Rural clubhouses, farms and small workshops pay for power while a steady wind crosses their land. They need a small three-blade wind turbine on its own mast that feeds the building through a rectifier and inverter already fitted there. The building also supplies 24 V DC and a stop button.

People walk and park beside the mast, so it may take hardly any ground. Owners have no crane and won't climb. Two visiting fitters with portable tools must be able to do all work on the blades, generator and current path. The turbine must stay safe when the grid and the 24 V are lost in a storm. It stands outdoors inland, in rain and frost. It is a middle-priced product: cost matters, but a failed machine costs the owner more. About 300 are made a year.

| Target or limit | Value |
|---|---|
| Output in 12 m/s wind | at least 4.5 kW |
| Starts turning | by 4 m/s |
| Supply to the rectifier | three-phase, 400 V nominal, never above 600 V |
| Survival gust, IEC 61400-2 class II | 60 m/s |
| Blades bending toward the mast, yawing in that gust | no contact, with load factor 1.35 |
| Speed once stopped, in 60 m/s | at most 100 rpm |
| Hub height | at least 16 m |
| Highest blade tip | at most 23 m |
| Ground taken | circle of 1.5 m |
| Mass above the footing | at most 2,600 kg |
| Working height for blades, generator and current path | at most 2.2 m, no crane |
| Surfaces too hot to touch | at least 2.4 m up |
| Working life | 20 years |
| Footing (given) | sixteen M30 anchors on a 700 mm circle, cables rising inside it |

# The design

**What the wind gives and takes**

A 5.4 m rotor sweeps 23 m². At 12 m/s that air carries ½ × 1.225 × 23 × 12³ = 24 kW. I plan for 5 kW electrical and about 0.44 kW of winding loss, so the blades must catch 22%. At 200 rpm the shaft torque is 5,440 W / 20.9 rad/s = 260 N m.

The storm sizes the structure. I take 4 kN of rotor thrust in 60 m/s, and 3 kN m of gyroscopic moment when the head yaws at 2.8 rad/s.

**The main choices**

| Question | Chosen | Rejected, and why |
|---|---|---|
| Mast support | Free-standing tube | Guys: at 45° from 8 m up they need anchors 8 m out; the limit is 0.75 m |
| Mast shape | Three tubes, 508, 406.4 and 273 mm | 508 x 8 all the way up adds about 500 kg and uses up the mass margin |
| Generator | Direct drive, no iron in the stator | A gearbox adds oil and wear at 18 m; iron teeth cog and hinder starting |
| Speed control | Blades pitch by centrifugal force | Driven pitch needs power in a storm; furling yaws the rotor fast, which bends the blades |
| Current past the yaw bearing | Slip rings | A plain hanging cable winds up and must be unwound |

**A generator that is also the hub**

The blades sit on the back of a 660 mm steel plate whose front carries 24 magnets. A second disc carries 24 more. Nine 66 mm spacers hold the discs apart and carry their pull, estimated at 20 kN, so the main bearings don't. The 22 mm stator stands between them with 2 mm of air on each side. Twelve pole pairs at 200 rpm give 40 Hz.

The shaft stands still: the hub turns on it on two taper roller bearings, and the stator leads leave through its 20 mm bore. Gyroscopic moment and rotor weight put about 3.5 kN m on a 59 mm section, or 170 MPa. It is therefore quenched and tempered 42CrMo4.

**Speed control without a supply**

Each blade turns through 20° on two self-aligning bearings. A weight on its clamp helps centrifugal force twist it toward stall. A spring compressed 39 mm at 49 N/mm pushes back with 1.9 kN on a 43 mm lever, so 83 N m holds the blade on its stop. I estimate that it leaves the stop at 205 rpm.

At full pitch the wire sees about 865 MPa, so the springs are shot peened. One stainless plate links the three pushrods. Its 0.32 mm of combined play allows about 0.4° between blades.

**Facing the wind**

A plywood fin, 2 m behind the mast, steers the head. The yaw bearings are 211 mm apart. Thrust and gyroscopic moment load the upper one with about 21 kN, against a static rating of 45 kN. Three phase rings and an earth ring pass the current.

**A mast that lies down**

The mast hinges 1.4 m up on two 40 mm pins. Sixteen M24 bolts hold it upright. The fitters bring a hydraulic ram, which works between lugs on foot and mast. Halfway down it holds about 166 kN. The hinge then reacts some 150 kN, or 30 MPa of shear in the pins.

With the head turned to the hinge side, the rotor lies face down, its centre 1.2 m above the footing. The brushes are at 1.9 m.

In the gust, thrust and drag (coefficient 0.7) bend the middle tube just above its lower step with 73 kN m, about 95 MPa. At the hinge, 138 kN m adds 4 × 138 / (16 × 0.61) = 57 kN to the worst bolt, which is tightened to 190 kN.

**Stopping it from the ground**

24 V holds a contactor open. The stop button, a lost supply, an opened door, an open breaker or 520 V from the generator lets it close on three 24 ohm resistors in delta. At 200 rpm the unloaded phase voltage is about 248 V, so 248 / (8 + 2.8) = 23 A flows and brakes with about 800 N m.

The resistors hang in a vented cage whose floor is 2.71 m up. A lockable switch in the foot then shorts the generator for service.

**Pieces and processes at 300 a year**

| Pieces | Material | Process, and what it asks |
|---|---|---|
| Mast tubes, flanges, lugs | S355 | Sawn or thermally cut, then welded; joint faces machined after welding; galvanised, so closed laps need vents |
| Head frame | S355 | Welded and stress relieved before its seats are bored in line |
| Hub, yaw shaft | S355 | Turned; bearing seats ground |
| Magnet discs | S355 | Laser cut, faced both sides |
| Rotor lock | S355 | Milled from 30 mm square bar, galvanised |
| Stator carrier | Ductile iron | Sand cast with draft; seats machined |
| Blade skins, hub cover, nose dome | SMC | Hot pressed; 900 of each blade skin a year justify matched moulds |
| Spar caps; webs and root spars | Pultruded GRP; G10 | Routed flat, bonded into the blades |
| Blade pins | 17-4PH | Turned |
| Nacelle halves | Cast polyurethane | Closed mould, no undercut along the pull |
| Stator, slip-ring body | Cast epoxy | Cast under vacuum round copper or bronze |
| Fin | Plywood | Routed, sealed, painted |

Bearings, seals, switchgear, resistors, brushes, glands and fasteners are bought.

**Order of assembly**

1. Weld, machine and galvanise mast and frame.
2. Wire and test the foot at the works.
3. Build the head on its yaw shaft: slip rings, spindle, hub, stator. Jacking screws lower the front disc against the magnets' pull.
4. On site, level the foot, pin the lying mast, bolt its steps and draw in the cable.
5. Fit head, tail, blades and covers, raise the mast and tighten the flange.

**Check against the brief**

| Target | Verdict |
|---|---|
| 4.5 kW at 12 m/s | To be tested; 5 kW planned, but an early-stalling aerofoil could leave about 3.5 kW at the shaft; the blades then need a coarser working pitch, or more twist before their moulds are cut |
| Starts by 4 m/s | To be tested |
| 400 V, never above 600 V | To be tested; the relay trips at 520 V, which leaves 80 V for overshoot while the brake closes |
| 60 m/s gust | To be tested, the blades above all; mast 95 MPa and spindle 170 MPa before load factors |
| No blade contact | Missed; estimated 520 mm of bending with the factor, 560 mm free, but thrust that grows evenly toward the tips takes up that margin |
| 100 rpm when stopped | To be tested; estimated 85 rpm |
| Hub 16 m | Met, 18.2 m |
| Tip 23 m | Met, 20.8 m |
| Ground 1.5 m | Met, 1.27 m over the ram lug |
| 2,600 kg | 2,100 kg estimated, about 2,300 kg summed over the pieces; to be weighed |
| Working height 2.2 m | Met, 1.9 m at the brushes; the brake resistors' screws come to 2.1 m |
| Hot surfaces 2.4 m up | Met upright, 2.71 m; with the mast down the resistors lie at about 2.1 m, so their cooling time has to be measured and waited out first |
| 20 years | To be tested; weld fatigue is not worked out, nor the spindle's at its undercuts, and both must be before release |
| Two fitters, portable tools | Not shown; the ram and the generator's heaviest pieces have to be weighed and their lifting gear chosen |
| Rain and frost | To be tested by spraying and freezing; IP23 planned |
| Footing | Met: sixteen 33 mm holes on 700 mm |
| Middle price | Not costed; pieces and assembly have to be priced at 300 a year |

The weak spots are my trade-offs:

- **Blade clearance:** if thrust grew evenly toward the tips, the margin would be gone. A bending test comes first. The overhang must grow until the tips clear under that load too, with the factor; the longer spindle's stress and the tail's nodding must be worked out again.
- **Overspeed trip:** the governor may reach 237 rpm in the worst gust, and the trip is at 242. A coarser working pitch shortens the clamp weights' leverage and could take it past the trip; the springs must then be eased. Either way, that speed must be measured before release.
- **Springs:** their fatigue margin depends on the peening. It must be worked out for the swing from 620 to 865 MPa before release, then proved by cycling.
- **Tail:** it nods at an estimated 14 Hz, and the blades pass at up to 12 Hz. A knock test on the raised machine must confirm the gap; if it is smaller, the boom must be stiffened.
- **Rotor lock:** the shorted rotor creeps and must be lashed once down. With the nose dome off, a bar stowed on the stator carrier is turned over and bolted from there to the front disc, before other work starts. A push of 200 N on a blade's tip then puts 540 / 0.13 = 4.2 kN on its two M10 screws. The lashing stays on for when that disc comes off.
- **Fin:** it stands about 4 m up when the mast lies. The boom is unbolted at 2 m to reach it, which would leave some 26 kg loose overhead. A hinge of two M12 bolts on the flange's upper edge therefore carries the tail while a rope lowers it, out beyond the mast's top. One blade must point to the foot, so that the fin comes down between the other two.

The model that follows still lacks these, and can't be released without the first, nor without the second if the measured output falls short:

- greater overhang
- coarser blade pitch with eased springs, or more twist

design.py (build123d, millimetres) builds the pieces and their assembly, and ends with product, the parts list, where each made piece names the folder of its shop programs. Its other words: bodies: what moves as one, the first standing still; joins: how the copies of a body hold; joints: a tree, each at 0 in the pose drawn; after: joints that move first; holds_by: the pair that keeps a setting, or hand, or load; stops: copies that meet at the end of a range; loops: pins that close a linkage; springs: their two ends; order: each copy with the way it comes from, and how far; show: about six seconds of the product at work; stands: false if it is held, hung or bolted down; mounted: what a wall, door or bench holds; comes_out: pulls right out; along: threaded on before the wire is fixed; carries: the load of its use; yearly: how many are made in a year; spec: the ratings, loads, sizes and flows of such a product; drives: what moves each axis; tools: tool points with their payload; harnesses: wires and cables with their ends, holds and runs, cut to length. Part 1 of 6:

FILE: design.py
"""5 kW upwind wind turbine with passive pitch, on a stepped mast that hinges above its foot."""

import functools
import math

from build123d import *


# ---- Mast. Heights are above the footing; the mast's own +x points to its hinge.
HINGE_WAY = -50  # from the product's +x
BASE_Z, BASE_D, BASE_T, FLANGE_BORE = 55, 800, 35, 440
ANCHORS, ANCHOR_PCD, ANCHOR_OUT = 16, 700, 140  # M30; their length in the footing is left off
FOOT_D, STUB_WALL, LOWER_WALL = 508, 12.5, 8  # stock tubes
MIDDLE_D, TOP_D, UPPER_WALL = 406.4, 273, 6.35
HINGE_Z, LOWER_STEP, UPPER_STEP, MAST_TOP = 1400, 6850, 12700, 17690
HINGE_D, HINGE_T, HINGE_PCD, HINGE_BOLTS, HINGE_EAR = 700, 50, 610, 16, 670
HINGE_X, KNUCKLE_Y, LUG_T, LUG_H, LUG_HEEL, LUG_EYE, RAM_LUG_EYE, HINGE_PIN_D = 400, 260, 30, 135, 140, 40, 45, 40
LUG_PLAY, HINGE_SHIM_D, HINGE_SHIM_T = 5, 50, 2  # room for 10 mm fillet welds and for the weldments' tolerance; shims, picked on the site, fill it
FLANGE_BOLT_L = 110  # M24 8.8, greased and tightened to 190 kN on wedge-lock washers; it fills the whole thread
FLANGE_EDGE, LUG_LAP, LUG_RELIEF = 352, 42, 5  # each lug hooks over its flange's square side and is welded to face and edge
GUSSETS = 8
KNUCKLE_GUSSET = 45  # from +x: one more on each hinge flange points at each knuckle
BASE_GUSSET, HINGE_GUSSET, STEP_GUSSET = (140, 290, 72, 20, 15, 12), (92, 235, 25, 20, 15, 20), (50, 170, 4, 12, 10, 12)  # reach, height, top, toe, snipe, thickness
RAM_EYE, UPPER_RAM_EYE = (590, 170), (470, 2630)  # the service ram pulls 81 kN to start the mast against 10 m/s, and holds 166 kN halfway down
RAM_LUG_T, UPPER_RAM_LUG_T, UPPER_RAM_LUG_H, RAM_GAP = 40, 20, 360, 30  # its fork takes the lower lug, whose 10 mm fillets end 10 mm short of the anchors' washers; its eye goes between the upper two
RAM_PAD, HATCH_FRAME, PAD_CORNER, PAD_VENT_D, PAD_VENT_UP = (15, 480, 120), (12, 670, 84), 40, 16, 30  # doubler plates: thickness, height, arc
FRAME_WINDOW_H, FRAME_WINDOW_ARC = 510, 49  # the stub's wall stands out round the hatch as a ledge for the weld
STEP_T, STEP_LIP, WELD_PLAY = 35, 8, 0.2
PLATE_BREAK, SHEET_BREAK = 0.5, 0.2  # ground or brushed off the cut edges of what is too large to tumble
PIN_HEAD_D, PIN_HEAD_H, PIN_FLATS_Z, PIN_THREAD_L = 56, 12, 4, 44  # of the hinge pins
STEP_LEDGE, LOWER_STEP_PCD, UPPER_STEP_PCD, STEP_BOLTS, STEP_BOLT_L = 15, 462, 340, 16, 65  # M20 8.8, tightened to 130 kN, two between each pair of gussets
CAP_T = 30
DOOR_Z, DOOR_H, DOOR_ARC, DOOR_T, GASKET_T, GASKET_FREE, HATCH_W, HATCH_H, HATCH_R = 760, 570, 67, 3, 3, 4.5, 200, 500, 50  # a straight driver reaches every terminal and cleat through the hatch
DOOR_CORNER, GASKET_H, GASKET_ARC, DOOR_STOP_D = 12, 560, 66, 17
DOOR_SCREW_ARC, DOOR_SCREW_ROWS = 29, (-249, -83, 83, 249)
FLOOR_D, FLOOR_T, FLOOR_PCD, FLOOR_SCREWS, FLOOR_GLANDS = 510, 3, 480, 6, {25: (-90, -36), 20: (-90, -90)}  # by thread: for the buried power and control cables
GEAR_X, GEAR_T, GEAR_YS, EARTH_STUD_Y = -60, 6, (-250, 275), 12  # the plate's lower and upper edge are from the door's middle
CLEAT_XS, CONTROL_CLEAT_X, CLEAT_Y = (-72, -15, 36), 86, -230  # the resistors' loom, the mast cable, the power cable and the control cable all come up from below
EARTHING_X = -375  # the earth rod's lead is bolted on the base flange, under the door
STAY_L, STAY_W, STAY_T, STAY_CLEAT, STAY_SCREW_PITCH, STAY_ANGLES = 90, 30, 6, 70, 22, (30, 0)  # in the mast flange's bore, for the loom and the mast cable; one more in each step ring
CABLE_ARM_W, CABLE_ARM_INSET, CABLE_ARM_DROP = 60, 10, 150  # its cleat hangs under the hinge, and so stays over the stub's bore as the mast is lowered
RAIL_H, RAIL_SLOT_PITCH, RAIL_END, RAILS = 7.5, 25, 23, [(0, 180, 7), (-26, 25, 5), (0, -118, 7)]  # DIN rail 35 x 7.5: x, y and slots of the rails for switchgear, protection and terminals
DUCT_W, DUCT_H, DUCT_WALL, DUCT_LID_H, DUCT_BARB, DUCT_GAP, DUCT_RIVET_D = 25, 40, 2, 6, 0.5, 20, 4  # slotted wiring duct, and its gap to the devices
DUCT_SLOT, DUCT_PITCH, DUCT_SILL, CROSS_DUCT_L, SIDE_DUCT_L, DUCT_RIVET_END = 8, 12.5, 8, 199, 335, 30
BREAKER_W, ARRESTER_W, RELAY_W, TERMINAL_W, SPLITTER_W, END_STOP_W = 54, 72, 36, 10.2, 27, 8
MODULE_H, SWITCH_H, TERMINAL_H, TWIN_H, SPLITTER_H = 90, 85, 47.7, 56.5, 66
MOUTH_W, MOUTH_DEPTH, MOUTH_H, MODULE_MOUTH, TERMINAL_MOUTH, MOUTH_TIERS = 9, 8, 10, 22, 16, (10, 22)  # the clamps' mouths, and their heights over the rail
DOOR_SWITCH, SWITCH_SCREWS, SWITCH_STAY_L, PLUNGER_D, PLUNGER_BUSH_D = (49, 40, 16), (22, 25), 40, 8, 14  # the switch's body; its screws from the wall, and their pitch
DUMP_WAY, DUMP_Z, DUMP_R = 150, 3050, 300  # the brake resistors hang in the open air on the mast's far side, above anyone's reach
DUMP_BRACKET_W, DUMP_BRACKET_H, DUMP_BRACKET_T, DUMP_BRACKET_WINDOW_D, LOOM_GLAND_Y, GLAND_SEAT_D, GLAND_SEAT = 300, 660, 5, 70, -270, 40, 1
DUMP_CAGE_T, DUMP_CAGE_FRONT, DUMP_CAGE_LAP, DUMP_CAGE_PLAY, DUMP_CAGE_GAP, DUMP_CAGE_CORNER, DUMP_CAGE_SCREW_Y, DUMP_CAGE_SCREW_Z = 2, 135, 35, 0.4, 8, 5, 270, -24
SLOT_W, SLOT_PITCH, SLOT_L, SLOT_Y, FLOOR_SLOT_L, FRONT_SLOTS, SIDE_SLOTS = 10, 25, 260, 150, 90, 11, 4  # of the resistors' cage
RESISTOR_XS, RESISTOR_Y, RESISTOR_L, RESISTOR_W, RESISTOR_H, RESISTOR_EAR, RESISTOR_FOOT, RESISTOR_LEADS = (-95, 0, 95), 45, 485, 50, 107, 15, 3, (45, 65)
CONTACT_WASHER = (5.3, 10, 0.6)  # serrated: it bites through the anodising and so earths the resistor's case
PAIR_CLIP_XS, PAIR_CLIP_Y = (-95, 55, 95), -255  # each resistor's two leads are clipped, and hang in a drip loop under the gland

# ---- Head. Heights are from where the rotor's axis crosses the mast's.
NECK_H, NECK_D, SHAFT_TILT, OVERHANG = 400, 250, 8, 570  # the tips pass 560 mm from the mast
YAW_FLANGE_D, YAW_FLANGE_T, YAW_PCD, YAW_SCREWS, YAW_PILOT_D, YAW_PILOT = 232, 25, 196, 8, 110, 8
YAW_LOW, YAW_HIGH, STEM_Z, STEM_D, STEM_H, CABLE_BORE = -355, -144, -98, 46, 118, 22
LOWER_YAW_BEARING, UPPER_YAW_BEARING = (100, 150, 24), (70, 125, 24)  # 6020 and 6214: bore, outside, width
YAW_LEDGE_D, YAW_LEDGE_H, YAW_SHOULDER_D, YAW_TAPER_L = 138, 3, 80, 40  # the shoulders of tube and shaft stay clear of the bearings' seals
YAW_TUBE_D, YAW_TUBE_WALL, FRAME_W, CHEEK_T, CHEEK_FOOT = 168, 28, 146, 8, -290
FRONT_BLOCK, REAR_BLOCK, BLOCK_H = (310, 350), (170, 200), 110  # along the rotor's axis
SHACKLE_HOLE, SHACKLE_D, LOOM_YS, LOOM_Z = (-285, 68), 22, (-60, 25), 48  # two legs of the head's sling; the third takes an eye bolt in a jacking hole
RINGS, RING_FIRST, RING_PITCH, RING_W, RING_D, RING_BORE = 4, 26, 38, 20, 92, 80  # earth and three phases
RING_BODY_D, RING_BODY_H, RING_STUD_R, RING_STUD_D, RING_STUD_OUT, EARTH_STUD_SUNK = 90, 160, 32, 5, 12, 12
RING_SCREW_Z, RING_SCREW_L, RING_SCREW_ANGLES = 8, 20, (195, 255)  # two set screws hold the unit on the yaw shaft and earth its lowest ring
BOARD_Y, BOARD_T, BOARD_H, BOARD_SCREW_Z, BOARD_CORNER, BOARD_SHIM = 50, 12, 154, 35, 30, 1  # the shims are picked to suit the welded frame
BRUSH_A, BRUSH_B, BRUSH_C, BRUSH_SPRING, BRUSH_PLATE, HOLDER_D, HOLDER_COLLAR = 10, 16, 20, 10, 0.6, 22, 2
BRUSH_CAP_HEX, BRUSH_CAP_T, BOARD_THREAD = 27, 8, 16
COVER_WALL, COVER_SEAM, BOSS_X, COVER_BOSS_D, COVER_THREAD = 3, 1.5, 110, 20, 16  # the halves seat on their bosses and never on each other
COVER_SCREWS = [(-250, 33), (110, 0), (0, -240)]  # y, z
POD = [(-388, 54, 66), (-372, 52, 95), (-338, 47, 117), (-260, 34, 137), (-130, 13, 150), (0, -1, 151), (130, -4, 143), (250, 10, 124), (350, 32, 100), (420, 51, 82)]  # y, z, radius
COVER_RIM, COVER_SKIRT, SEAM_TAPE_T, SEAM_TAPE_ROOM, SPINDLE_TAPE_W, BOOM_TAPE_W, PORT_TAPE_T, PORT_PLAY = 9, 35, 6, 4, 25, 50, 6, 4

# ---- Tail
TAIL_ROOT, BOOM_RISE, BOOM_D, BOOM_WALL = (175, -15), 15, 127, 3  # on its yaw bearings and the mast the tail nods at 14 Hz, and the blades pass at 12 Hz at most
TAIL_PLATE_H, TAIL_PLATE_T, BOOM_FLANGE_T, BOOM_BOLT_PITCH = 150, 20, 15, 120
DRAIN_Z, DRAIN_D, BUNG_T, BUNG_SQUEEZE = 320, 12, 20, 2  # rain that enters by the fin's slot leaves under the boom, behind the nacelle
FIN_Y, FIN_H, FIN_T, FIN_NOSE, FIN_KNEE, FIN_HEEL, FIN_TIP = 2000, 1140, 9, -480, (-270, 140), 230, (10, 290)  # sealed marine plywood keeps the tail light
CHANNEL_L, CHANNEL_H, CHANNEL_W, CHANNEL_T = 340, 210, 45, 2
BOOM_CROSS, BOOM_END, BOOM_SLOT = -60, 40, 540  # along the fin from the channels' middle
FIN_BOLTS = [(y, z) for y in (BOOM_CROSS, 135) for z in (-84, 84)]
FIN_PLAY = 1  # zinc and paint take half of it; the bolts draw the boom's two prongs shut on the fin
TAIL_EYE, TAIL_EYE_R, TAIL_LUG_T, BOOM_LUG_X, PLATE_LUG_X = 18, 14, 10, 40, 52  # the hinge that carries the unbolted tail; its bolts have play, so the flange still seats

# ---- Generator. z runs upwind along the rotor's axis from the back of the hub plate.
DISC_D, PLATE_T, FRONT_DISC_T, FRONT_DISC_BORE = 660, 20, 15, 339
POLES, MAGNET_R, MAGNET_L, MAGNET_W, MAGNET_T, AIR_GAP = 24, 230, 80, 40, 20, 2
CAGE_D, CAGE_BORE, CAGE_T, CAGE_PLAY, CAGE_PCD, CAGE_SCREWS, CAGE_START = 590, 368, 3, 1, 566, 3, 52.5  # the windows take magnets as sintered and coated
POTTING_D = 552
COILS, COIL_LEG, COIL_T, STATOR_T, STATOR_D, STATOR_BORE = 18, 21.5, 18, 22, 606, 220
COIL_TURNS, COIL_WIRE = 130, 1.6
WIRE_D, WIRE_BEND, WIRE_LEG, WIRE_SIDE, WIRE_LEVEL, TAIL_LEVEL = 2.4, 20, 42, 3, 5, 7  # the links between the coils
STAR_LAP = 4  # degrees of the rim over which each phase's end is soldered to the star bar
STATOR_SCREWS, STATOR_PCD, POST_R, POST_D, POST_SUNK, POST_L = 9, 312, 125, 10, 14, 24
POST_THREAD, STATOR_SLEEVE_D, STATOR_THREAD, DOME_THREAD = 8, 16, 22, 16
SPACERS, SPACER_PCD, SPACER_D, SPACER_START, SPACER_THREAD = 9, 636, 24, 11.5, 24
HUB_D, HUB_BACK, HUB_FRONT, HUB_FLANGE_D, HUB_FLANGE_T, HUB_PCD, HUB_SCREWS = 140, -60, 81, 190, 16, 166, 6
GREASE_D, GREASE_ANGLE, GREASE_THREAD = 5, 30, 8
REAR_BEARING, FRONT_BEARING = (60, 110, 23.75, 22, 19), (50, 90, 21.75, 20, 17)  # 30212 and 30210: bore, outside, width, cone, cup
ROLLERS = {REAR_BEARING: (19, 91, 15, 1.8, 2), FRONT_BEARING: (20, 73.5, 16, 1.9, 1.5)}  # count, the cup's least bore and its angle, the rollers' taper, corner
REAR_CUP_Z, FRONT_CUP_Z, REAR_SEAL_W, FRONT_SEAL_W, SLEEVE_D = -20, 45, 12, 10, 60
SPINDLE_D, SPINDLE_BORE, SPINDLE_THREAD, SPINDLE_TIP = 70, 20, 45, 18
LEAD_BUSH_BORE, LEAD_BUSH_L, LEAD_BUSH_D, LEAD_BUSH_RIM, LEAD_BARB, LEAD_GROOVE_D, LEAD_GROOVE_W = 14, 13, 28, 3, 9, 21, 4
KEY_W, KEY_H, KEY_L, KEY_SUNK = 14, 9, 56, 5.5  # DIN 6885 A
BOSS_BACK, BOSS_FRONT, BOSS_D, WEB_Z, WEB_T, CARRIER_D, CARRIER_WALL, CARRIER_PAD_D = 85, 145, 90, 107, 12, 335, 10, 26
WINDOWS, WINDOW_R, WINDOW_D, VENT_R, VENT_D, VENT_START = 6, 100, 56, 135, 40, 75  # cooling air
RIM_VENT_D, RIM_VENT_Z = 18, 76  # they lead it on to the stator's upwind face
WEB_CLIP_R, WEB_CLIP_ANGLE = 100, -15  # the clip for the stator's leads, on a spoke beside their window
LOCK_W, LOCK_REACH, LOCK_ARM, LOCK_ANGLE, LOCK_START, LOCK_THREAD = 30, 105, 130, 170, 75, 12  # the rotor lock, stowed away from the leads; its holes in the disc lie over magnets' middles and lock one blade toward the foot
DOME_TOP, DOME_FLAT, DOME_PLAY, DOME_DRAFT, DOME_SCREWS, DOME_SCREW_Z = 215, 5, 0.6, 0.2, 6, 113
DOME_LIP_R, GUTTER_DEPTH, GUTTER_SLOPE, GUTTER_PLAY = 180, 5, 4, 2  # the dome's lip dips into a gutter in the front disc, which flings the rain off
DRUM_D, DRUM_MOUTH, DRUM_ROUND, DRUM_ROUND_Z, DRUM_BACK, DRUM_DRAFT, DRUM_PCD = 684, 520, 30, 93, -40, 2, 552
DRUM_HOLE_D, DRUM_FILLET = 7.5, 1.5  # M6 with room for the moulding's shrinkage; the radius where the rolled rim meets the lip

# ---- Rotor. An arm's x runs along its blade, y toward the trailing edge, z upwind.
BLADES, AZIMUTH, PITCH_Y, PITCH_H, PITCH_RANGE = 3, 55, 125, 78, 20
# x, chord, leading edge ahead of the pitch axis, thickness upwind and downwind of the chord, twist, set-back, roundness, wall
BLADE_ROOT = [(-11, 60, 30, 30, 30, 7, 0, 1, 12), (20, 76, 34, 29, 39, 7, 2, 0.9, 10), (60, 115, 42, 25, 47, 10, 16, 0.6, 10),
              (105, 160, 48, 24, 49, 13, 36, 0.3, 10), (150, 190, 53, 24, 48, 14, 47, 0.1, 9), (205, 200, 55, 23, 45, 14, 52, 0, 9)]
# A deep root and a light, hollow outer half put the first flap mode at 8.6 to 9 Hz
BLADE_SPAN = [(245, 200, 55, 23, 45, 14, 52, 0, 9), (600, 192, 57, 21, 36, 10, 69, 0, 5.5), (1100, 172, 54, 17, 27, 6, 93, 0, 3.5), (1600, 146, 47, 12.5, 20.5, 3.5, 114, 0, 2.5),
              (2100, 114, 37, 9, 12.5, 1.5, 136, 0, 2.5), (2450, 85, 29, 5.5, 7.5, 0.5, 151, 0, 2), (2700, 56, 20, 2.5, 4.5, 0, 162, 0, None)]
BOND, EDGE_LAND, EDGE_RELIEF, NOSE_LAND, HOLLOW_CHORD, DRAFT, ROOT_DRAFT = 0.1, 0.5, 4, 6, {1: 0.76, -1: 0.83}, 1.5, 3  # of the skins; the mould's halves shut on each other at the root face
RIBS, RIB_FILLET, HOLLOW_END = {225: 10, 650: 5, 975: 4, 1300: 3, 1625: 3, 1950: 3}, 0.3, 2400  # x and thickness, and the share of it that is the root's radius; the first stands under the clamp
SPAR_ROOT, SPAR_L, SPAR_CONE, SPAR_TWIST = (150, 7, -61), 2000, 2.25, 7
SPAR_W, SPAR_H, SPAR_CAP_T, SPAR_WEB_T, SPAR_END_PLAY = (58, 20), (51, 13), 6, 2, 2  # the box at its root and tip
ROOT_SPAR_T, ROOT_SPAR_H, ROOT_SPAR_BEND, TONGUE_L = 15, 34, 30, 250
PLUG_D, PLUG_L, PLUG_SLOT, PLUG_DOWELS, PLUG_DOWEL_D, PLUG_DOWEL_L, FERRULE_D = 40, 60, 50, (11, 33), 10, 36, 66
END_BEARING, OUTER_BEARING = (25, 52, 23), (20, 35, 16, 12, 29)  # 22205 sealed and GE 20: bore, outside, width, the outer ring's width, sphere
END_BEARING_Z, END_SHOULDER_D, END_LEDGE_D, END_SPACER_L, END_THREAD_L, END_NUT = 7, 31, 45, 8, 15, (38, 12)
CIRCLIP_T, CIRCLIP_LUG, CIRCLIP_B, CIRCLIP_HOLE, CIRCLIP_GAP, CIRCLIP_GROOVE, CIRCLIP_SLOT = 2, 6.7, 4.7, 2.5, 7.6, 55, 2.15  # DIN 472
PIN_D, PIN_COLLAR_D, PIN_COLLAR_L, PIN_FLOAT, OUTER_SHOULDER_D, OUTER_LEDGE_D = 25, 34, 8, 1, 24, 31
END_SUPPORT_X, END_SUPPORT_T, END_SUPPORT_R, OUTER_SUPPORT_X, OUTER_SUPPORT_T, OUTER_SUPPORT_R = -110, 34, 32, 252, 25, 24
SUPPORT_W, SUPPORT_STEM, SUPPORT_FOOT, SUPPORT_BOLT_Y = 100, 44, 24, 37
HEEL_T, HEEL_STEP, HEEL_BOLT, HEEL_CHAMFER, TOE_CHAMFER, SPOT_FACE_D, SPOT_FACE = 26, 30, -13, 6, 25, 25, 1.5
ROD_X, LEVER_T, LEVER_ARM, CLAMP_EAR, CLAMP_SCREW_U, CLAMP_GAP = 225, 20, 44, 34, (-68, 158), 1
CLAMP_BACK, CLAMP_WEIGHT_U, CLAMP_WEIGHT_H = 77, (-50, 30), 150  # the strap at its deepest; the lobe's two flanks and the centre of its round end
EYE_BUSH_D, EYE_BUSH_L, DOWEL_D, DOWEL_L, DOWEL_SUNK, DOWEL_HOLE, BRACKET_DOWEL = 12, 15, 12, 20, 12, 12.1, 40
FORK_W, FORK_H, FORK_SLOT, FORK_L, ROD_L, ROD_TOP = 30, 22, 28, 52, 320, 101
LINK_Y, LINK_BLOCK, LINK_BUSH_D, LINK_T, LINK_LIFT, LINK_FLOAT, LINK_BORE, LINK_PCD = -36, 22, 16, 8, 12, 0.8, 176, 158
LINK_RING_D, LINK_ARM_W, LINK_FLANK_R, LINK_LIP, LINK_LIP_T = 224, 30, 60, 10, 5  # the plate carries a whole spring's force, should one break
LINK_FIXTURE_R = 150  # three holes hold the plate on the mill
LINK_ROD_HOLE, LINK_PEG_D, SLEEVE_NUT_BORE, LINK_RING_PLAY, LINK_BUSH_PLAY, LINK_SLOT = 12.2, 10.04, 13, 0.2, 0.12, 10  # stainless on bronze, so no rust fills the two plays; they keep the blades within 0.4 degrees of each other
SPRING_Y, SPRING_FITTED, SPRING_FREE, SPRING_D, SPRING_WIRE, SPRING_COILS = -72, 114, 153, 50, 7.5, 8.5  # shot peened, 49 N/mm, 1930 to 2680 N: the blades stay on their stops up to 205 rpm
SEAT_HEX, SEAT_H, SPRING_GUIDE_D, GUIDE_L, GUIDE_FLANGE, GUIDE_COLLAR, GUIDE_COLLAR_D, GUIDE_SPIGOT_D, STOP_HEX, STOP_D, STOP_L = 46, 10, 33, 52, 9, 5, 32, 22, 30, 18, 40
BRACKET_T, BRACKET_W, BRACKET_H, BRACKET_FOOT, BRACKET_BEND, BRACKET_SCREW = 8, 86, 60, 62, 10, (32, 48)
BRACKET_UPRIGHT_W, BRACKET_FLARE = 66, (20, 34)  # the foot flares from the upright's width to that of its screws

# ---- Fits, on the diameter
HOUSING_FIT, SHAFT_FIT, SLIDING_FIT = 0.04, 0.02, 0.04  # N7 and k6 are tight, f6 has play

# ---- Standard fasteners, by thread
HEXAGON = {5: 8, 8: 13, 10: 16, 12: 18, 16: 24, 20: 30, 24: 36, 30: 46}
BOLT_HEAD = {8: 5.3, 10: 6.4, 12: 7.5, 20: 12.5, 24: 15}
NUT_H = {5: 4.7, 8: 6.8, 10: 8.4, 12: 10.8, 20: 18, 30: 25.6}
THIN_NUT_H = {12: 6, 30: 15}
CAP_HEAD = {5: (8.5, 4), 8: (13, 6), 10: (16, 8), 12: (18, 10), 16: (24, 14)}
BUTTON_HEAD = {4: (7.6, 2.2, 2.5), 5: (9.5, 2.75, 3), 6: (10.5, 3.3, 4)}
WASHER = {5: (5.3, 10, 1), 6: (6.4, 12, 1.6), 8: (8.4, 16, 1.6), 10: (10.5, 20, 2), 12: (13, 24, 2.5), 20: (21, 37, 3), 24: (25.3, 48.5, 4.5), 30: (31, 56, 4)}
WASHER_T = {d: sizes[2] for d, sizes in WASHER.items()}
SPRING_WASHER = {4: (4.1, 7.6, 0.9, 0.19), 5: (5.1, 9.2, 1.2, 0.36), 8: (8.1, 14.8, 2, 1.6), 10: (10.2, 18.1, 2.2, 2.6), 12: (12.2, 21.1, 2.5, 3.8)}  # bore, outside, thickness, grams
SPRUNG = {d: sizes[2] for d, sizes in SPRING_WASHER.items()}
CLEAR = {5: 5.5, 6: 6.6, 8: 9, 10: 11, 12: 13.5, 16: 17.5, 20: 22, 24: 26, 30: 33}
PITCH = {4: 0.7, 5: 0.8, 6: 1, 8: 1.25, 10: 1.5, 12: 1.75, 16: 2, 20: 2.5, 24: 3, 30: 3.5, 22: 1, 25: 1.5, 45: 1.5, 70: 2}  # the last four are fine
RELIEF = {1: (0.8, 2), 1.5: (1.2, 3), 2: (1.5, 4), 2.5: (1.8, 5), 3.5: (2.5, 7)}  # depth and width, by pitch

# ---- Cable fittings
GLAND_D, GLAND_H, GLAND_THREAD, CORE_D, MAST_CABLE_D, LOOM_D, BRAKE_LOOM_D = 25, 27, 12, 4.5, 15, 10, 12
CONTROL_D, CONTROL_CABLE_D, PAIR_D, GUIDE_CLIP_D = 3, 10, 8, 25
GLANDS = {25: (29, GLAND_H), 20: (24, 25)}  # by thread: hexagon and height
GLAND_NUTS = {25: (30, 4), 20: (24, 3.5)}
LUG_RING = {(4, 6): (4.3, 8, 7.5), (5, 6): (5.3, 10, 7.5), (10, 6): (10.5, 18, 13), (5, 16): (5.3, 11, 10), (8, 16): (8.4, 14, 12), (10, 16): (10.5, 18, 14),
            (12, 50): (13, 22, 20)}  # DIN 46234, by screw and mm2: hole, ring, screw to barrel
BARREL = {6: (1, 5.6, 6), 16: (1.2, 8.2, 10), 50: (1.8, 14.6, 16)}  # by mm2: wall, outside, length
LUG_PALM, BOND_PALM, ROD_PALM = (sizes[0] for sizes in BARREL.values())
CLIP = {PAIR_D: (5, 12, 0.8, 1.5, 12), LOOM_D: (5, 12, 0.8, 1.5, 13), BRAKE_LOOM_D: (6, 15, 1, 1.8, 16), MAST_CABLE_D: (6, 15, 1, 1.8, 16), GUIDE_CLIP_D: (6, 15, 1, 1.8, 22)}  # screw, band's width and thickness, lining, cable to screw

# ---- Sizes that follow
HUB_Z = MAST_TOP + NECK_H
STUB_Z = BASE_Z + BASE_T
YAW_NUT_Z = YAW_HIGH + UPPER_YAW_BEARING[2]
KNUCKLE_W = 3 * LUG_T + 2 * LUG_PLAY
PAD_R = (FOOT_D + WELD_PLAY) / 2
DOOR_SEAT_R = PAD_R + HATCH_FRAME[0]
DOOR_R = math.hypot(DOOR_SEAT_R + GASKET_T, DOOR_STOP_D / 2)
GASKET_WINDOW_ARC = 4 * DOOR_SCREW_ARC - GASKET_ARC  # the screws run down the middle of its sides
DUMP_BRACKET_LEG = DUMP_R - math.sqrt((FOOT_D / 2) ** 2 - (DUMP_BRACKET_W / 2 - DUMP_BRACKET_T) ** 2)
DUMP_CAGE_W, DUMP_CAGE_H, DUMP_CAGE_DEPTH = DUMP_BRACKET_W + DUMP_CAGE_PLAY + 2 * DUMP_CAGE_T, DUMP_BRACKET_H + 2 * (DUMP_CAGE_GAP + DUMP_CAGE_T), DUMP_CAGE_FRONT + DUMP_CAGE_LAP
SWITCH_STAY_X = math.sqrt((FOOT_D / 2 - STUB_WALL) ** 2 - (DOOR_SWITCH[1] / 2) ** 2)
CROSS_DUCT_YS = [RAILS[row][1] + side * (MODULE_H / 2 + DUCT_GAP + DUCT_W / 2) for row, side in ((0, 1), (1, 1), (1, -1))]
SIDE_DUCT_X = (CROSS_DUCT_L + 1 + DUCT_W) / 2
EARTH_STUD = (5.5 * DUCT_PITCH, EARTH_STUD_Y)  # in line with a slot of the ducts
STATOR_Z = PLATE_T + MAGNET_T + AIR_GAP
STATOR_FRONT = STATOR_Z + STATOR_T
FRONT_DISC_Z = STATOR_FRONT + AIR_GAP + MAGNET_T
FRONT_FACE = FRONT_DISC_Z + FRONT_DISC_T
LOCK_T = LOCK_W - (WEB_Z + WEB_T - FRONT_FACE)  # its foot makes up the step from the carrier down to the disc
REAR_CONE_Z, FRONT_CONE_Z = REAR_CUP_Z - REAR_BEARING[2], FRONT_CUP_Z + FRONT_BEARING[2]
SPINDLE_STEP, SPINDLE_WAIST = REAR_BLOCK[1] - OVERHANG + 4, FRONT_CUP_Z - 15
KEY_SEATS = [(FRONT_BEARING[0] / 2, (BOSS_BACK + BOSS_FRONT) / 2 - 1), (REAR_BEARING[0] / 2, FRONT_BLOCK[1] - OVERHANG - KEY_L / 2 - 4)]  # radius, z
COIL_IN, COIL_OUT = MAGNET_R - MAGNET_L / 2 - COIL_LEG, MAGNET_R + MAGNET_L / 2 + COIL_LEG
WIRE_LAP_X = COIL_OUT + WIRE_D / 2
WIRE_KNEE = Vector(WIRE_LAP_X - WIRE_BEND, WIRE_LEG)  # the centre of a link's first bend
WIRE_RIM_R, WIRE_KNEE_ANGLE = WIRE_KNEE.length + WIRE_BEND, math.degrees(math.atan2(WIRE_KNEE.Y, WIRE_KNEE.X))
STAR_BAR_R, STAR_BAR_ARC = WIRE_RIM_R + WIRE_D + 0.04, 2 * 360 / COILS + STAR_LAP
TAIL_L = COIL_IN - POST_R + POST_D / 2 + 1
DOME_R = CARRIER_D / 2 + DOME_PLAY + COVER_WALL
KEYWAY_DEPTH = KEY_H - KEY_SUNK + 0.3
GUTTER_IN, GUTTER_OUT, GUTTER_FLOOR = DOME_LIP_R - COVER_WALL - GUTTER_PLAY, DOME_LIP_R + GUTTER_PLAY, FRONT_DISC_T - GUTTER_DEPTH
GUTTER = [(GUTTER_IN, FRONT_DISC_T + 1), (GUTTER_IN, GUTTER_FLOOR), (GUTTER_OUT, GUTTER_FLOOR), (GUTTER_OUT + GUTTER_SLOPE, FRONT_DISC_T + 1)]
BRUSH_L = BRUSH_PLATE + BRUSH_SPRING + BRUSH_C
BRUSH_Y = math.sqrt(RING_D**2 - BRUSH_A**2) / 2 + BRUSH_L
HOLDER_L = BRUSH_Y - BRUSH_PLATE - BOARD_Y
BRUSH_WAY = (BRUSH_A + 0.1, BRUSH_B + 0.1)
RING_ZS = [RING_FIRST + k * RING_PITCH for k in range(RINGS)]
EARTH_RING_H = RING_FIRST + RING_W / 2
BOARD_W, BOARD_Z = FRAME_W - 2 * BOARD_SHIM, sum(RING_ZS) / RINGS
FIN_Z = TAIL_ROOT[1] + (FIN_Y + BOOM_CROSS - TAIL_ROOT[0]) * math.tan(math.radians(BOOM_RISE))
CHANNEL_X = (FIN_T + FIN_PLAY) / 2
BOOM_SLOT_W = 2 * (CHANNEL_X + CHANNEL_T) + WELD_PLAY
BOOM_L = round((FIN_Y + BOOM_END - TAIL_ROOT[0]) / math.cos(math.radians(BOOM_RISE)) - BOOM_FLANGE_T)
LEVER_EYE = (LEVER_ARM * math.sin(math.radians(PITCH_RANGE / 2)), LEVER_ARM * math.cos(math.radians(PITCH_RANGE / 2)))
ROD_TRAVEL, ROD_Z, FORK_Y = 2 * LEVER_EYE[0], LEVER_EYE[1] - PITCH_H, PITCH_Y + LEVER_EYE[0]
BRACKET_Y = SPRING_Y - SPRING_FITTED - GUIDE_FLANGE
LINK_R, LINK_ANGLE = math.hypot(ROD_X, LINK_Y), math.degrees(math.atan2(LINK_Y, ROD_X))
LINK_BEARING_H = LINK_LIP_T + LINK_T + LINK_FLOAT
ROOT_X, PLUG_SLOT_W = BLADE_ROOT[0][0] - PLUG_L, ROOT_SPAR_T + 2 * BOND
END_BEARING_X, OUTER_BEARING_X = END_SUPPORT_X + END_BEARING_Z, OUTER_SUPPORT_X + OUTER_BEARING[3] / 2
END_NUT_X = END_BEARING_X - END_SPACER_L

UP, DOWN = (Align.CENTER, Align.CENTER, Align.MIN), (Align.CENTER, Align.CENTER, Align.MAX)
FLIP = Rot(180, 0, 0)
TO_X, TO_Y, TO_MINUS_Y = Plane.YZ.location, Rot(-90, 0, 0), Rot(90, 0, 0)  # where a piece's z then points


def around(count, radius=0, z=0, start=0):
    """Places spaced evenly about z, each with its x outward."""
    return [Rot(0, 0, start + 360 * k / count) * Pos(radius, 0, z) for k in range(count)]


def radial(count, radius, z, start=0):
    """Places spaced evenly about z, each with its z outward."""
    return [place * TO_X for place in around(count, radius, z, start)]


def outline(points):
    """A closed outline of straight lines in the XY plane."""
    with BuildSketch() as sketch:
        with BuildLine():
            Polyline(*points, close=True)
        make_face()
    return sketch.sketch


def half_section(points):
    """Half the section of a round piece, as (radius, z)."""
    return Plane.XZ * outline(points)


def ring(outside, bore, height):
    with BuildPart() as part:
        with BuildSketch():
            Circle(outside / 2)
            Circle(bore / 2, mode=Mode.SUBTRACT)
        extrude(amount=height)
    return part.part


def cut_edges(sheet, thickness):
    """The edges where the two sides of a folded or rolled sheet meet its cut faces."""
    across = set(sheet.edges().filter_by(lambda edge: abs(edge.length - thickness) < 0.05 * thickness))
    return sheet.faces().filter_by(lambda face: not across.isdisjoint(face.edges())).edges().filter_by(lambda edge: edge not in across)


def channel(width, legs, thickness, length):
    """Sheet folded to a U, with its web on the XY plane and its length along x."""
    with BuildPart() as part:
        with BuildSketch(Plane.YZ):
            RectangleRounded(width, 3 * legs, 2 * thickness, align=(Align.CENTER, Align.MIN))
            offset(amount=-thickness, mode=Mode.SUBTRACT)
            Rectangle(width, 2 * legs, mode=Mode.INTERSECT)
        extrude(amount=length / 2, both=True)
    return part.part


def threaded_end(d, shoulder, tip, land=0):
    """An outside thread as (radius, z): from the shoulder, a land that centres the washer, the relief, and the thread to its chamfered tip."""
    (depth, width), r, out = RELIEF[PITCH[d]], d / 2, math.copysign(1, tip - shoulder)
    near, far = shoulder + out * land, shoulder + out * (land + width)
    return [*([(r, shoulder), (r, near)] if land else []), (r - depth, near), (r - depth, far), (r, far), (r, tip - out * depth), (r - depth, tip)]


def undercut(r, shoulder, out):
    """The grinding wheel's run-out between a shoulder and the seat that lies toward out."""
    return [(r - 0.3, shoulder), (r - 0.3, shoulder + 3 * out), (r, shoulder + 3 * out)]


# ======== Mast
ANCHOR_HOLES = around(ANCHORS, ANCHOR_PCD / 2, start=180 / ANCHORS)
HINGE_HOLES = around(HINGE_BOLTS, HINGE_PCD / 2, start=180 / HINGE_BOLTS)
YAW_HOLES = around(YAW_SCREWS, YAW_PCD / 2, start=180 / YAW_SCREWS)
FLOOR_HOLES = around(FLOOR_SCREWS, FLOOR_PCD / 2)
EARTHING_HOLE = Pos(EARTHING_X, 0, BASE_T) * Rot(0, 0, 180)
RAIL_HOLES = [Pos(x + side * (slots - 1) * RAIL_SLOT_PITCH / 2, y) for x, y, slots in RAILS for side in (-1, 1)]
CROSS_DUCTS = [Pos(0, y) for y in CROSS_DUCT_YS]
SIDE_DUCTS = [Pos(side * SIDE_DUCT_X, CROSS_DUCT_YS[1]) * Rot(0, 0, 90 * side) for side in (-1, 1)]  # y toward the rails
DUCT_HOLES = [duct * Pos(side * (length / 2 - DUCT_RIVET_END), 0) for ducts, length in ((CROSS_DUCTS, CROSS_DUCT_L), (SIDE_DUCTS, SIDE_DUCT_L)) for duct in ducts for side in (-1, 1)]
RESISTOR_HOLES = [Pos(x, RESISTOR_Y + side * (RESISTOR_L - RESISTOR_EAR) / 2) for x in RESISTOR_XS for side in (-1, 1)]
DUMP_CAGE_HOLES = [Pos(x * DUMP_BRACKET_W / 2, y * DUMP_CAGE_SCREW_Y, DUMP_CAGE_SCREW_Z) * Rot(0, 90 * x, 0) for x in (-1, 1) for y in (-1, 0, 1)]
LOOM_GLAND_HOLE = Rot(0, 0, DUMP_WAY) * Pos(FOOT_D / 2 - GLAND_SEAT, 0, DUMP_Z + LOOM_GLAND_Y - HINGE_Z - HINGE_T) * TO_X
SWITCH_HOLES = [Pos(-SWITCH_SCREWS[0], side * SWITCH_SCREWS[1] / 2) for side in (-1, 1)]
CLEAT_HOLES = [Pos(x + CLIP[MAST_CABLE_D][-1], CLEAT_Y) for x in CLEAT_XS]
CONTROL_CLEAT_HOLE = Pos(CONTROL_CLEAT_X - CLIP[CONTROL_CABLE_D][-1], CLEAT_Y)
PAIR_CLIP_HOLES = [Pos(x + CLIP[PAIR_D][-1], PAIR_CLIP_Y) for x in PAIR_CLIP_XS]
STAY_HOLES = [Pos(CLIP[MAST_CABLE_D][-1] + k * STAY_SCREW_PITCH, 0) for k in range(2)]
CABLE_ARM_HOLE = Pos(CLIP[MAST_CABLE_D][-1], -CABLE_ARM_DROP)


def door_holes(radius, z=0):
    return [Rot(0, 0, 180 + side * DOOR_SCREW_ARC) * Pos(radius, 0, z + row) * TO_X for side in (-1, 1) for row in DOOR_SCREW_ROWS]


def step_holes(pcd, z=0):
    return around(STEP_BOLTS, pcd / 2, z, 180 / STEP_BOLTS)


def make_base_flange():
    with BuildPart() as part:
        add(ring(BASE_D, FLANGE_BORE, BASE_T))
        chamfer(part.faces().filter_by(Plane.XY).edges(), PLATE_BREAK)
        with Locations(*ANCHOR_HOLES):
            Hole(CLEAR[30] / 2)
        with Locations(*FLOOR_HOLES):
            Hole(6 / 2, COVER_THREAD)  # M6
        with Locations(EARTHING_HOLE):
            Hole(12 / 2)  # M12
    return part.part


def make_floor_plate():
    """Shuts the stub from below against vermin."""
    with BuildPart() as part:
        with BuildSketch():
            Circle(FLOOR_D / 2)
            for places, diameter in ((FLOOR_HOLES, CLEAR[6]), *(([spot], d + 0.4) for d, spot in FLOOR_GLANDS.items())):  # screws, and the buried cables' glands M25 and M20
                with Locations(*places):
                    Circle(diameter / 2, mode=Mode.SUBTRACT)
            with PolarLocations(FLANGE_BORE / 2 - 40, 12):
                SlotOverall(50, 5, mode=Mode.SUBTRACT)  # air in, water out
        extrude(amount=-FLOOR_T)
        chamfer(part.faces().filter_by(Plane.XY).edges(), SHEET_BREAK)
    return part.part


def make_stub_tube():
    with BuildPart() as part:
        add(ring(FOOT_D, FOOT_D - 2 * STUB_WALL, HINGE_Z - HINGE_T - STUB_Z))
        with BuildSketch(Plane.YZ):
            with Locations((0, DOOR_Z - STUB_Z)):
                RectangleRounded(HATCH_W, HATCH_H, HATCH_R)
        extrude(amount=-FOOT_D, mode=Mode.SUBTRACT)
    return part.part


def gusset(reach, height, top, toe, snipe, thickness):
    with BuildPart() as part:
        extrude(outline([(snipe, 0), (reach, 0), (reach, toe), (top, height), (0, height), (0, snipe)]), thickness / 2, both=True)  # the snipe clears the tube's weld
    return part.part


def make_base_gusset():
    return gusset(*BASE_GUSSET)


def make_hinge_gusset():
    return gusset(*HINGE_GUSSET)


def make_step_gusset():
    return gusset(*STEP_GUSSET)


def lug(eye, radius, corners, thickness, edge_break=0):
    """A plate through its corners, anticlockwise, whose two flanks run on round the eye."""
    with BuildPart() as part:
        with BuildSketch():
            with BuildLine():
                Polyline(*corners)
                rim = CenterArc(eye, radius, 0, 360, mode=Mode.PRIVATE)
                out, back = PointArcTangentLine(corners[-1], rim, Side.RIGHT), PointArcTangentLine(corners[0], rim, Side.LEFT)
                TangentArc(out @ 1, back @ 1, tangent=out % 1)
            make_face()
            with Locations(eye):
                Circle(HINGE_PIN_D / 2, mode=Mode.SUBTRACT)
        extrude(amount=thickness / 2, both=True)
        if edge_break:
            chamfer(part.faces().filter_by(Plane.XY).edges(), edge_break)
    return part.part


def make_ram_lug():
    heel, (_, height, _, _, snipe, _) = FOOT_D / 2, BASE_GUSSET
    return lug(RAM_EYE, RAM_LUG_EYE, [(heel + 40, height), (heel, height), (heel, snipe), (heel + snipe, 0), (BASE_D / 2 - 12, 0)], RAM_LUG_T, PLATE_BREAK)


def make_upper_ram_lug():
    heel, half = math.sqrt((PAD_R + RAM_PAD[0]) ** 2 - (RAM_GAP / 2) ** 2), UPPER_RAM_LUG_H / 2
    return lug((UPPER_RAM_EYE[0], 0), RAM_LUG_EYE, [(heel + 12, half), (heel, half), (heel, -half), (heel + 12, -half)], UPPER_RAM_LUG_T, PLATE_BREAK)


def hinge_flange(hole):
    with BuildPart() as part:
        with BuildSketch():
            Circle(HINGE_D / 2)
            RectangleRounded(FLANGE_EDGE, HINGE_EAR, 15, align=(Align.MIN, Align.CENTER))  # the square side carries the knuckles
            Circle(FLANGE_BORE / 2, mode=Mode.SUBTRACT)
        extrude(amount=HINGE_T)
        chamfer(part.faces().filter_by(Plane.XY).edges(), PLATE_BREAK)
        with Locations(*HINGE_HOLES):
            Hole(hole / 2)
    return part.part


def make_stub_flange():
    return hinge_flange(24)  # M24


def make_mast_flange():
    return hinge_flange(CLEAR[24])


def make_hinge_lug():
    edge = FLANGE_EDGE - HINGE_X
    with BuildPart() as part:
        add(lug((0, 0), LUG_EYE, [(15, LUG_H), (-60, LUG_H), (-LUG_HEEL, HINGE_T + 30), (-LUG_HEEL, HINGE_T), (edge, HINGE_T), (edge, HINGE_T - LUG_LAP)], LUG_T))
        with Locations((edge, HINGE_T)):
            Hole(LUG_RELIEF)  # clears the flange's corner
    return part.part


def make_hinge_pin():
    r, head, shoulder = HINGE_PIN_D / 2 - 0.2, PIN_HEAD_D / 2, -KNUCKLE_W - 0.2
    with BuildPart() as part:
        revolve(half_section([(0, PIN_HEAD_H), (head - 2, PIN_HEAD_H), (head, PIN_HEAD_H - 2), (head, 0), (r, 0), (r, shoulder + 1.5), (r - 1, shoulder),
                              *threaded_end(30, shoulder, shoulder - PIN_THREAD_L, land=3), (0, shoulder - PIN_THREAD_L)]), Axis.Z)
        with Locations(*around(2, HEXAGON[30] / 2, PIN_FLATS_Z)):
            Box(head, PIN_HEAD_D, PIN_HEAD_H, align=(Align.MIN, Align.CENTER, Align.MIN), mode=Mode.SUBTRACT)  # spanner flats
    return part.part

def make_lower_tube():
    with BuildPart() as part:
        add(ring(FOOT_D, FOOT_D - 2 * LOWER_WALL, LOWER_STEP - STEP_T - HINGE_Z - HINGE_T))
        with Locations(LOOM_GLAND_HOLE):
            Cylinder(GLAND_SEAT_D / 2, 2 * GLAND_SEAT, align=UP, mode=Mode.SUBTRACT)
            Hole(GLAND_D / 2, GLAND_THREAD)  # gland M25 x 1.5
    return part.part


def make_middle_tube():
    return ring(MIDDLE_D, MIDDLE_D - 2 * UPPER_WALL, UPPER_STEP - LOWER_STEP - 2 * STEP_T)


def make_top_tube():
    return ring(TOP_D, TOP_D - 2 * UPPER_WALL, MAST_TOP - CAP_T - UPPER_STEP - STEP_T)


def step_plate(tube_below, tube_above, pcd, hole):
    """At each step the flange of the narrower section is bolted down on the tapped ring of the wider one."""
    with BuildPart() as part:
        add(ring(tube_below + 2 * STEP_LIP, tube_above - 2 * STEP_LEDGE, STEP_T))
        chamfer(part.faces().filter_by(Plane.XY).edges(), PLATE_BREAK)
        with Locations(*step_holes(pcd)):
            Hole(hole / 2)
    return part.part


def make_lower_step_ring():
    return step_plate(FOOT_D, MIDDLE_D, LOWER_STEP_PCD, 20)  # M20


def make_lower_step_flange():
    return step_plate(FOOT_D, MIDDLE_D, LOWER_STEP_PCD, CLEAR[20])


def make_upper_step_ring():
    return step_plate(MIDDLE_D, TOP_D, UPPER_STEP_PCD, 20)  # M20


def make_upper_step_flange():
    return step_plate(MIDDLE_D, TOP_D, UPPER_STEP_PCD, CLEAR[20])


def make_mast_cap():
    with BuildPart() as part:
        add(ring(TOP_D, YAW_PILOT_D + 0.5, CAP_T))
        chamfer(part.faces().filter_by(Plane.XY).edges(), PLATE_BREAK)
        with Locations(*YAW_HOLES):
            Hole(16 / 2)  # M16
    return part.part


def curved_panel(radius, thickness, height, arc, corner=0):
    """A panel rolled about z, with its middle toward -x."""
    side = half_section([(radius, -height / 2), (radius + thickness, -height / 2), (radius + thickness, height / 2), (radius, height / 2)])
    with BuildPart() as part:
        revolve(Rot(0, 0, 180 - arc / 2) * side, Axis.Z, arc)
        if corner:
            fillet(part.edges().sort_by(SortBy.LENGTH)[:4], corner)
    return part.part


def doubler(thickness, height, arc, window=False):
    with BuildPart() as part:
        add(curved_panel(PAD_R, thickness, height, arc, PAD_CORNER))
        if window:
            add(curved_panel(PAD_R - 5, thickness + 10, FRAME_WINDOW_H, FRAME_WINDOW_ARC, HATCH_R), mode=Mode.SUBTRACT)
        chamfer(cut_edges(part.part, thickness), SHEET_BREAK)
        with Locations(Pos(0, 0, PAD_VENT_UP - height / 2) * TO_X):
            Hole(PAD_VENT_D / 2)  # vents the lap in the zinc bath
    return part.part


def make_ram_pad():
    """Spreads the ram's push over the lower tube's wall."""
    return doubler(*RAM_PAD)


def make_hatch_frame():
    """Gives the stub back the strength that the hatch takes from it, and seats the door."""
    with BuildPart() as part:
        add(doubler(*HATCH_FRAME, window=True))
        with Locations(*door_holes(DOOR_SEAT_R)):
            Hole(6 / 2)  # M6
    return part.part


def make_cable_stay():
    with BuildPart() as part:
        with Locations((STAY_CLEAT - STAY_L / 2, 0)):
            Box(STAY_L, STAY_W, STAY_T, align=DOWN)
        with Locations(*STAY_HOLES):
            Hole(6 / 2)  # M6
    return part.part


def make_cable_arm():
    """Screwed to a stay, it lifts the cable's loop clear of both hinge flanges as they part, and lowers it back into the stub as they shut."""
    with BuildPart() as part:
        with Locations((CABLE_ARM_W / 2 - CABLE_ARM_INSET, -CABLE_ARM_DROP / 2)):
            Box(CABLE_ARM_W, CABLE_ARM_DROP + STAY_W, STAY_T, align=DOWN)
        with Locations(*STAY_HOLES):
            Hole(CLEAR[6] / 2)
        with Locations(CABLE_ARM_HOLE):
            Hole(6 / 2)  # M6
    return part.part


def make_service_door():
    with BuildPart() as part:
        add(curved_panel(DOOR_R, DOOR_T, DOOR_H, DOOR_ARC, DOOR_CORNER))
        chamfer(cut_edges(part.part, DOOR_T), SHEET_BREAK)
        with Locations(*door_holes(DOOR_SEAT_R)):
            Hole(CLEAR[6] / 2, 10)
    return part.part


def make_door_gasket():
    with BuildPart() as part:
        add(curved_panel(DOOR_SEAT_R, GASKET_FREE, GASKET_H, GASKET_ARC))  # closed-cell EPDM: the door squeezes it by a third, down to the stops
        add(curved_panel(DOOR_SEAT_R - 5, 10, FRAME_WINDOW_H, GASKET_WINDOW_ARC), mode=Mode.SUBTRACT)
        with Locations(*door_holes(DOOR_SEAT_R)):
            Hole(DOOR_STOP_D / 2, 10)
    return part.part


def make_gear_plate():
    with BuildPart() as part:
        with Locations((0, sum(GEAR_YS) / 2)):
            Box(2 * math.sqrt((FOOT_D / 2 - STUB_WALL) ** 2 - GEAR_X**2) - WELD_PLAY, GEAR_YS[1] - GEAR_YS[0], GEAR_T, align=DOWN)
        with Locations(*DUCT_HOLES):
            Hole(DUCT_RIVET_D / 2)
        with Locations(*RAIL_HOLES, CONTROL_CLEAT_HOLE):
            Hole(5 / 2)  # M5
        with Locations(*CLEAT_HOLES):
            Hole(6 / 2)  # M6
        with Locations(EARTH_STUD):
            Hole(CLEAR[10] / 2)
    return part.part


def make_switch_stay():
    with BuildPart() as part:
        with BuildSketch():
            Rectangle(2 * SWITCH_STAY_L, DOOR_SWITCH[1])
            with Locations((-SWITCH_STAY_X, 0)):
                Circle((FOOT_D - WELD_PLAY) / 2 - STUB_WALL, mode=Mode.INTERSECT)  # its end follows the stub's bore
        extrude(amount=-STAY_T)
        with Locations(*SWITCH_HOLES):
            Hole(5 / 2)  # M5
    return part.part


def make_resistor_bracket():
    """Carries the resistors and shields the mast from their heat; air rises between its web and the tube."""
    with BuildPart() as part:
        add(channel(DUMP_BRACKET_W, DUMP_BRACKET_LEG, DUMP_BRACKET_T, DUMP_BRACKET_H), rotation=(180, 0, 90))
        with Locations((0, LOOM_GLAND_Y)):
            Hole(DUMP_BRACKET_WINDOW_D / 2)  # for the loom and the gland's spanner
        chamfer(cut_edges(part.part, DUMP_BRACKET_T), SHEET_BREAK)
        with Locations(*RESISTOR_HOLES, *PAIR_CLIP_HOLES, *DUMP_CAGE_HOLES):
            Hole(5 / 2, 2 * DUMP_BRACKET_T)  # M5
    return part.part


def make_resistor_cage():
    """Folded from one sheet. Air comes in through its floor and lower slots, and leaves under the shut roof."""
    with BuildPart() as part:
        with Locations((0, 0, DUMP_CAGE_FRONT)):
            add(channel(DUMP_CAGE_W, DUMP_CAGE_DEPTH, DUMP_CAGE_T, DUMP_CAGE_H - 2 * DUMP_CAGE_CORNER), rotation=(180, 0, 90))
            add(channel(DUMP_CAGE_H, DUMP_CAGE_DEPTH, DUMP_CAGE_T, DUMP_CAGE_W - 2 * DUMP_CAGE_CORNER), rotation=(180, 0, 0))
        with BuildSketch(Plane.XY.offset(DUMP_CAGE_FRONT)), GridLocations(SLOT_PITCH, 2 * SLOT_Y, FRONT_SLOTS, 2):
            SlotOverall(SLOT_L, SLOT_W, 90)
        extrude(amount=-DUMP_CAGE_T, mode=Mode.SUBTRACT)
        with BuildSketch(Plane.YZ), Locations((0, DUMP_CAGE_FRONT / 2)), GridLocations(2 * SLOT_Y, SLOT_PITCH, 2, SIDE_SLOTS):
            SlotOverall(SLOT_L, SLOT_W)
        extrude(amount=DUMP_CAGE_W, both=True, mode=Mode.SUBTRACT)
        with BuildSketch(Plane.XZ), Locations((0, DUMP_CAGE_FRONT / 2)), GridLocations(SLOT_PITCH, 1, FRONT_SLOTS, 1):
            SlotOverall(FLOOR_SLOT_L, SLOT_W, 90)
        extrude(amount=DUMP_CAGE_H, mode=Mode.SUBTRACT)
        chamfer(cut_edges(part.part, DUMP_CAGE_T), SHEET_BREAK)
        with Locations(*DUMP_CAGE_HOLES):
            Hole(CLEAR[6] / 2, 2 * DUMP_CAGE_T)  # M5, with play for the bends
    return part.part


# ======== Yaw bearing, slip rings and frame
AXLE = Rot(90 - SHAFT_TILT, 0, 0)  # z upwind along the rotor's axis
BOOM = Pos(0, *TAIL_ROOT) * Rot(BOOM_RISE - 90, 0, 0)  # z along the tail boom
SPINDLE_PORT = AXLE * Pos(0, 0, (-POD[0][0] - COVER_RIM / 2) / math.cos(math.radians(SHAFT_TILT)))
BOOM_PORT = BOOM * Pos(0, 0, (POD[-1][0] - COVER_RIM / 2 - TAIL_ROOT[0]) / math.cos(math.radians(BOOM_RISE)))
BOOM_HOLES = [Pos(x * BOOM_BOLT_PITCH / 2, y * BOOM_BOLT_PITCH / 2) for x in (-1, 1) for y in (-1, 1)]
DRAIN_HOLE = Pos(0, BOOM_D / 2, DRAIN_Z) * TO_Y
BOARD_HOLES = [(BOARD_Y + BOARD_T / 2, STEM_Z + BOARD_Z + side * BOARD_SCREW_Z) for side in (-1, 1)]
LOOM_HOLES = [(y, LOOM_Z - CLIP[LOOM_D][-1]) for y in LOOM_YS]
BOARD_EDGE_HOLES = [Pos(x * BOARD_W / 2, y * BOARD_SCREW_Z, BOARD_T / 2) * Rot(0, 90 * x, 0) for x in (-1, 1) for y in (-1, 1)]


def make_yaw_flange():
    with BuildPart() as part:
        add(ring(YAW_FLANGE_D, YAW_PILOT_D + WELD_PLAY, YAW_FLANGE_T))
        with Locations(*YAW_HOLES):
            Hole(CLEAR[16] / 2)
    return part.part


def make_yaw_shaft():
    foot, top, pilot, stem, bore = -NECK_H - YAW_PILOT, STEM_Z + STEM_H, YAW_PILOT_D / 2, STEM_D / 2, CABLE_BORE / 2
    low, high = (LOWER_YAW_BEARING[0] + SHAFT_FIT) / 2, (UPPER_YAW_BEARING[0] + SHAFT_FIT) / 2
    seat = YAW_LOW + LOWER_YAW_BEARING[2] + 2
    with BuildPart() as part:
        revolve(half_section([(bore, foot), (pilot - 2, foot), (pilot, foot + 2), (pilot, YAW_LOW), *undercut(low, YAW_LOW, 1), (low, seat), (low - 1, seat + 3),
                              (low - 1, YAW_HIGH - YAW_TAPER_L), (YAW_SHOULDER_D / 2, YAW_HIGH),
                              *undercut(high, YAW_HIGH, 1), (high, YAW_NUT_Z - 2), *threaded_end(UPPER_YAW_BEARING[0], YAW_NUT_Z - 2, STEM_Z),
                              (stem, STEM_Z), (stem, top - 1), (stem - 1, top), (bore + 2, top), (bore, top - 3.5)]), Axis.Z)
        with Locations((0, 0, foot)):
            Hole(GLAND_D / 2, GLAND_THREAD)  # gland M25 x 1.5
    return part.part
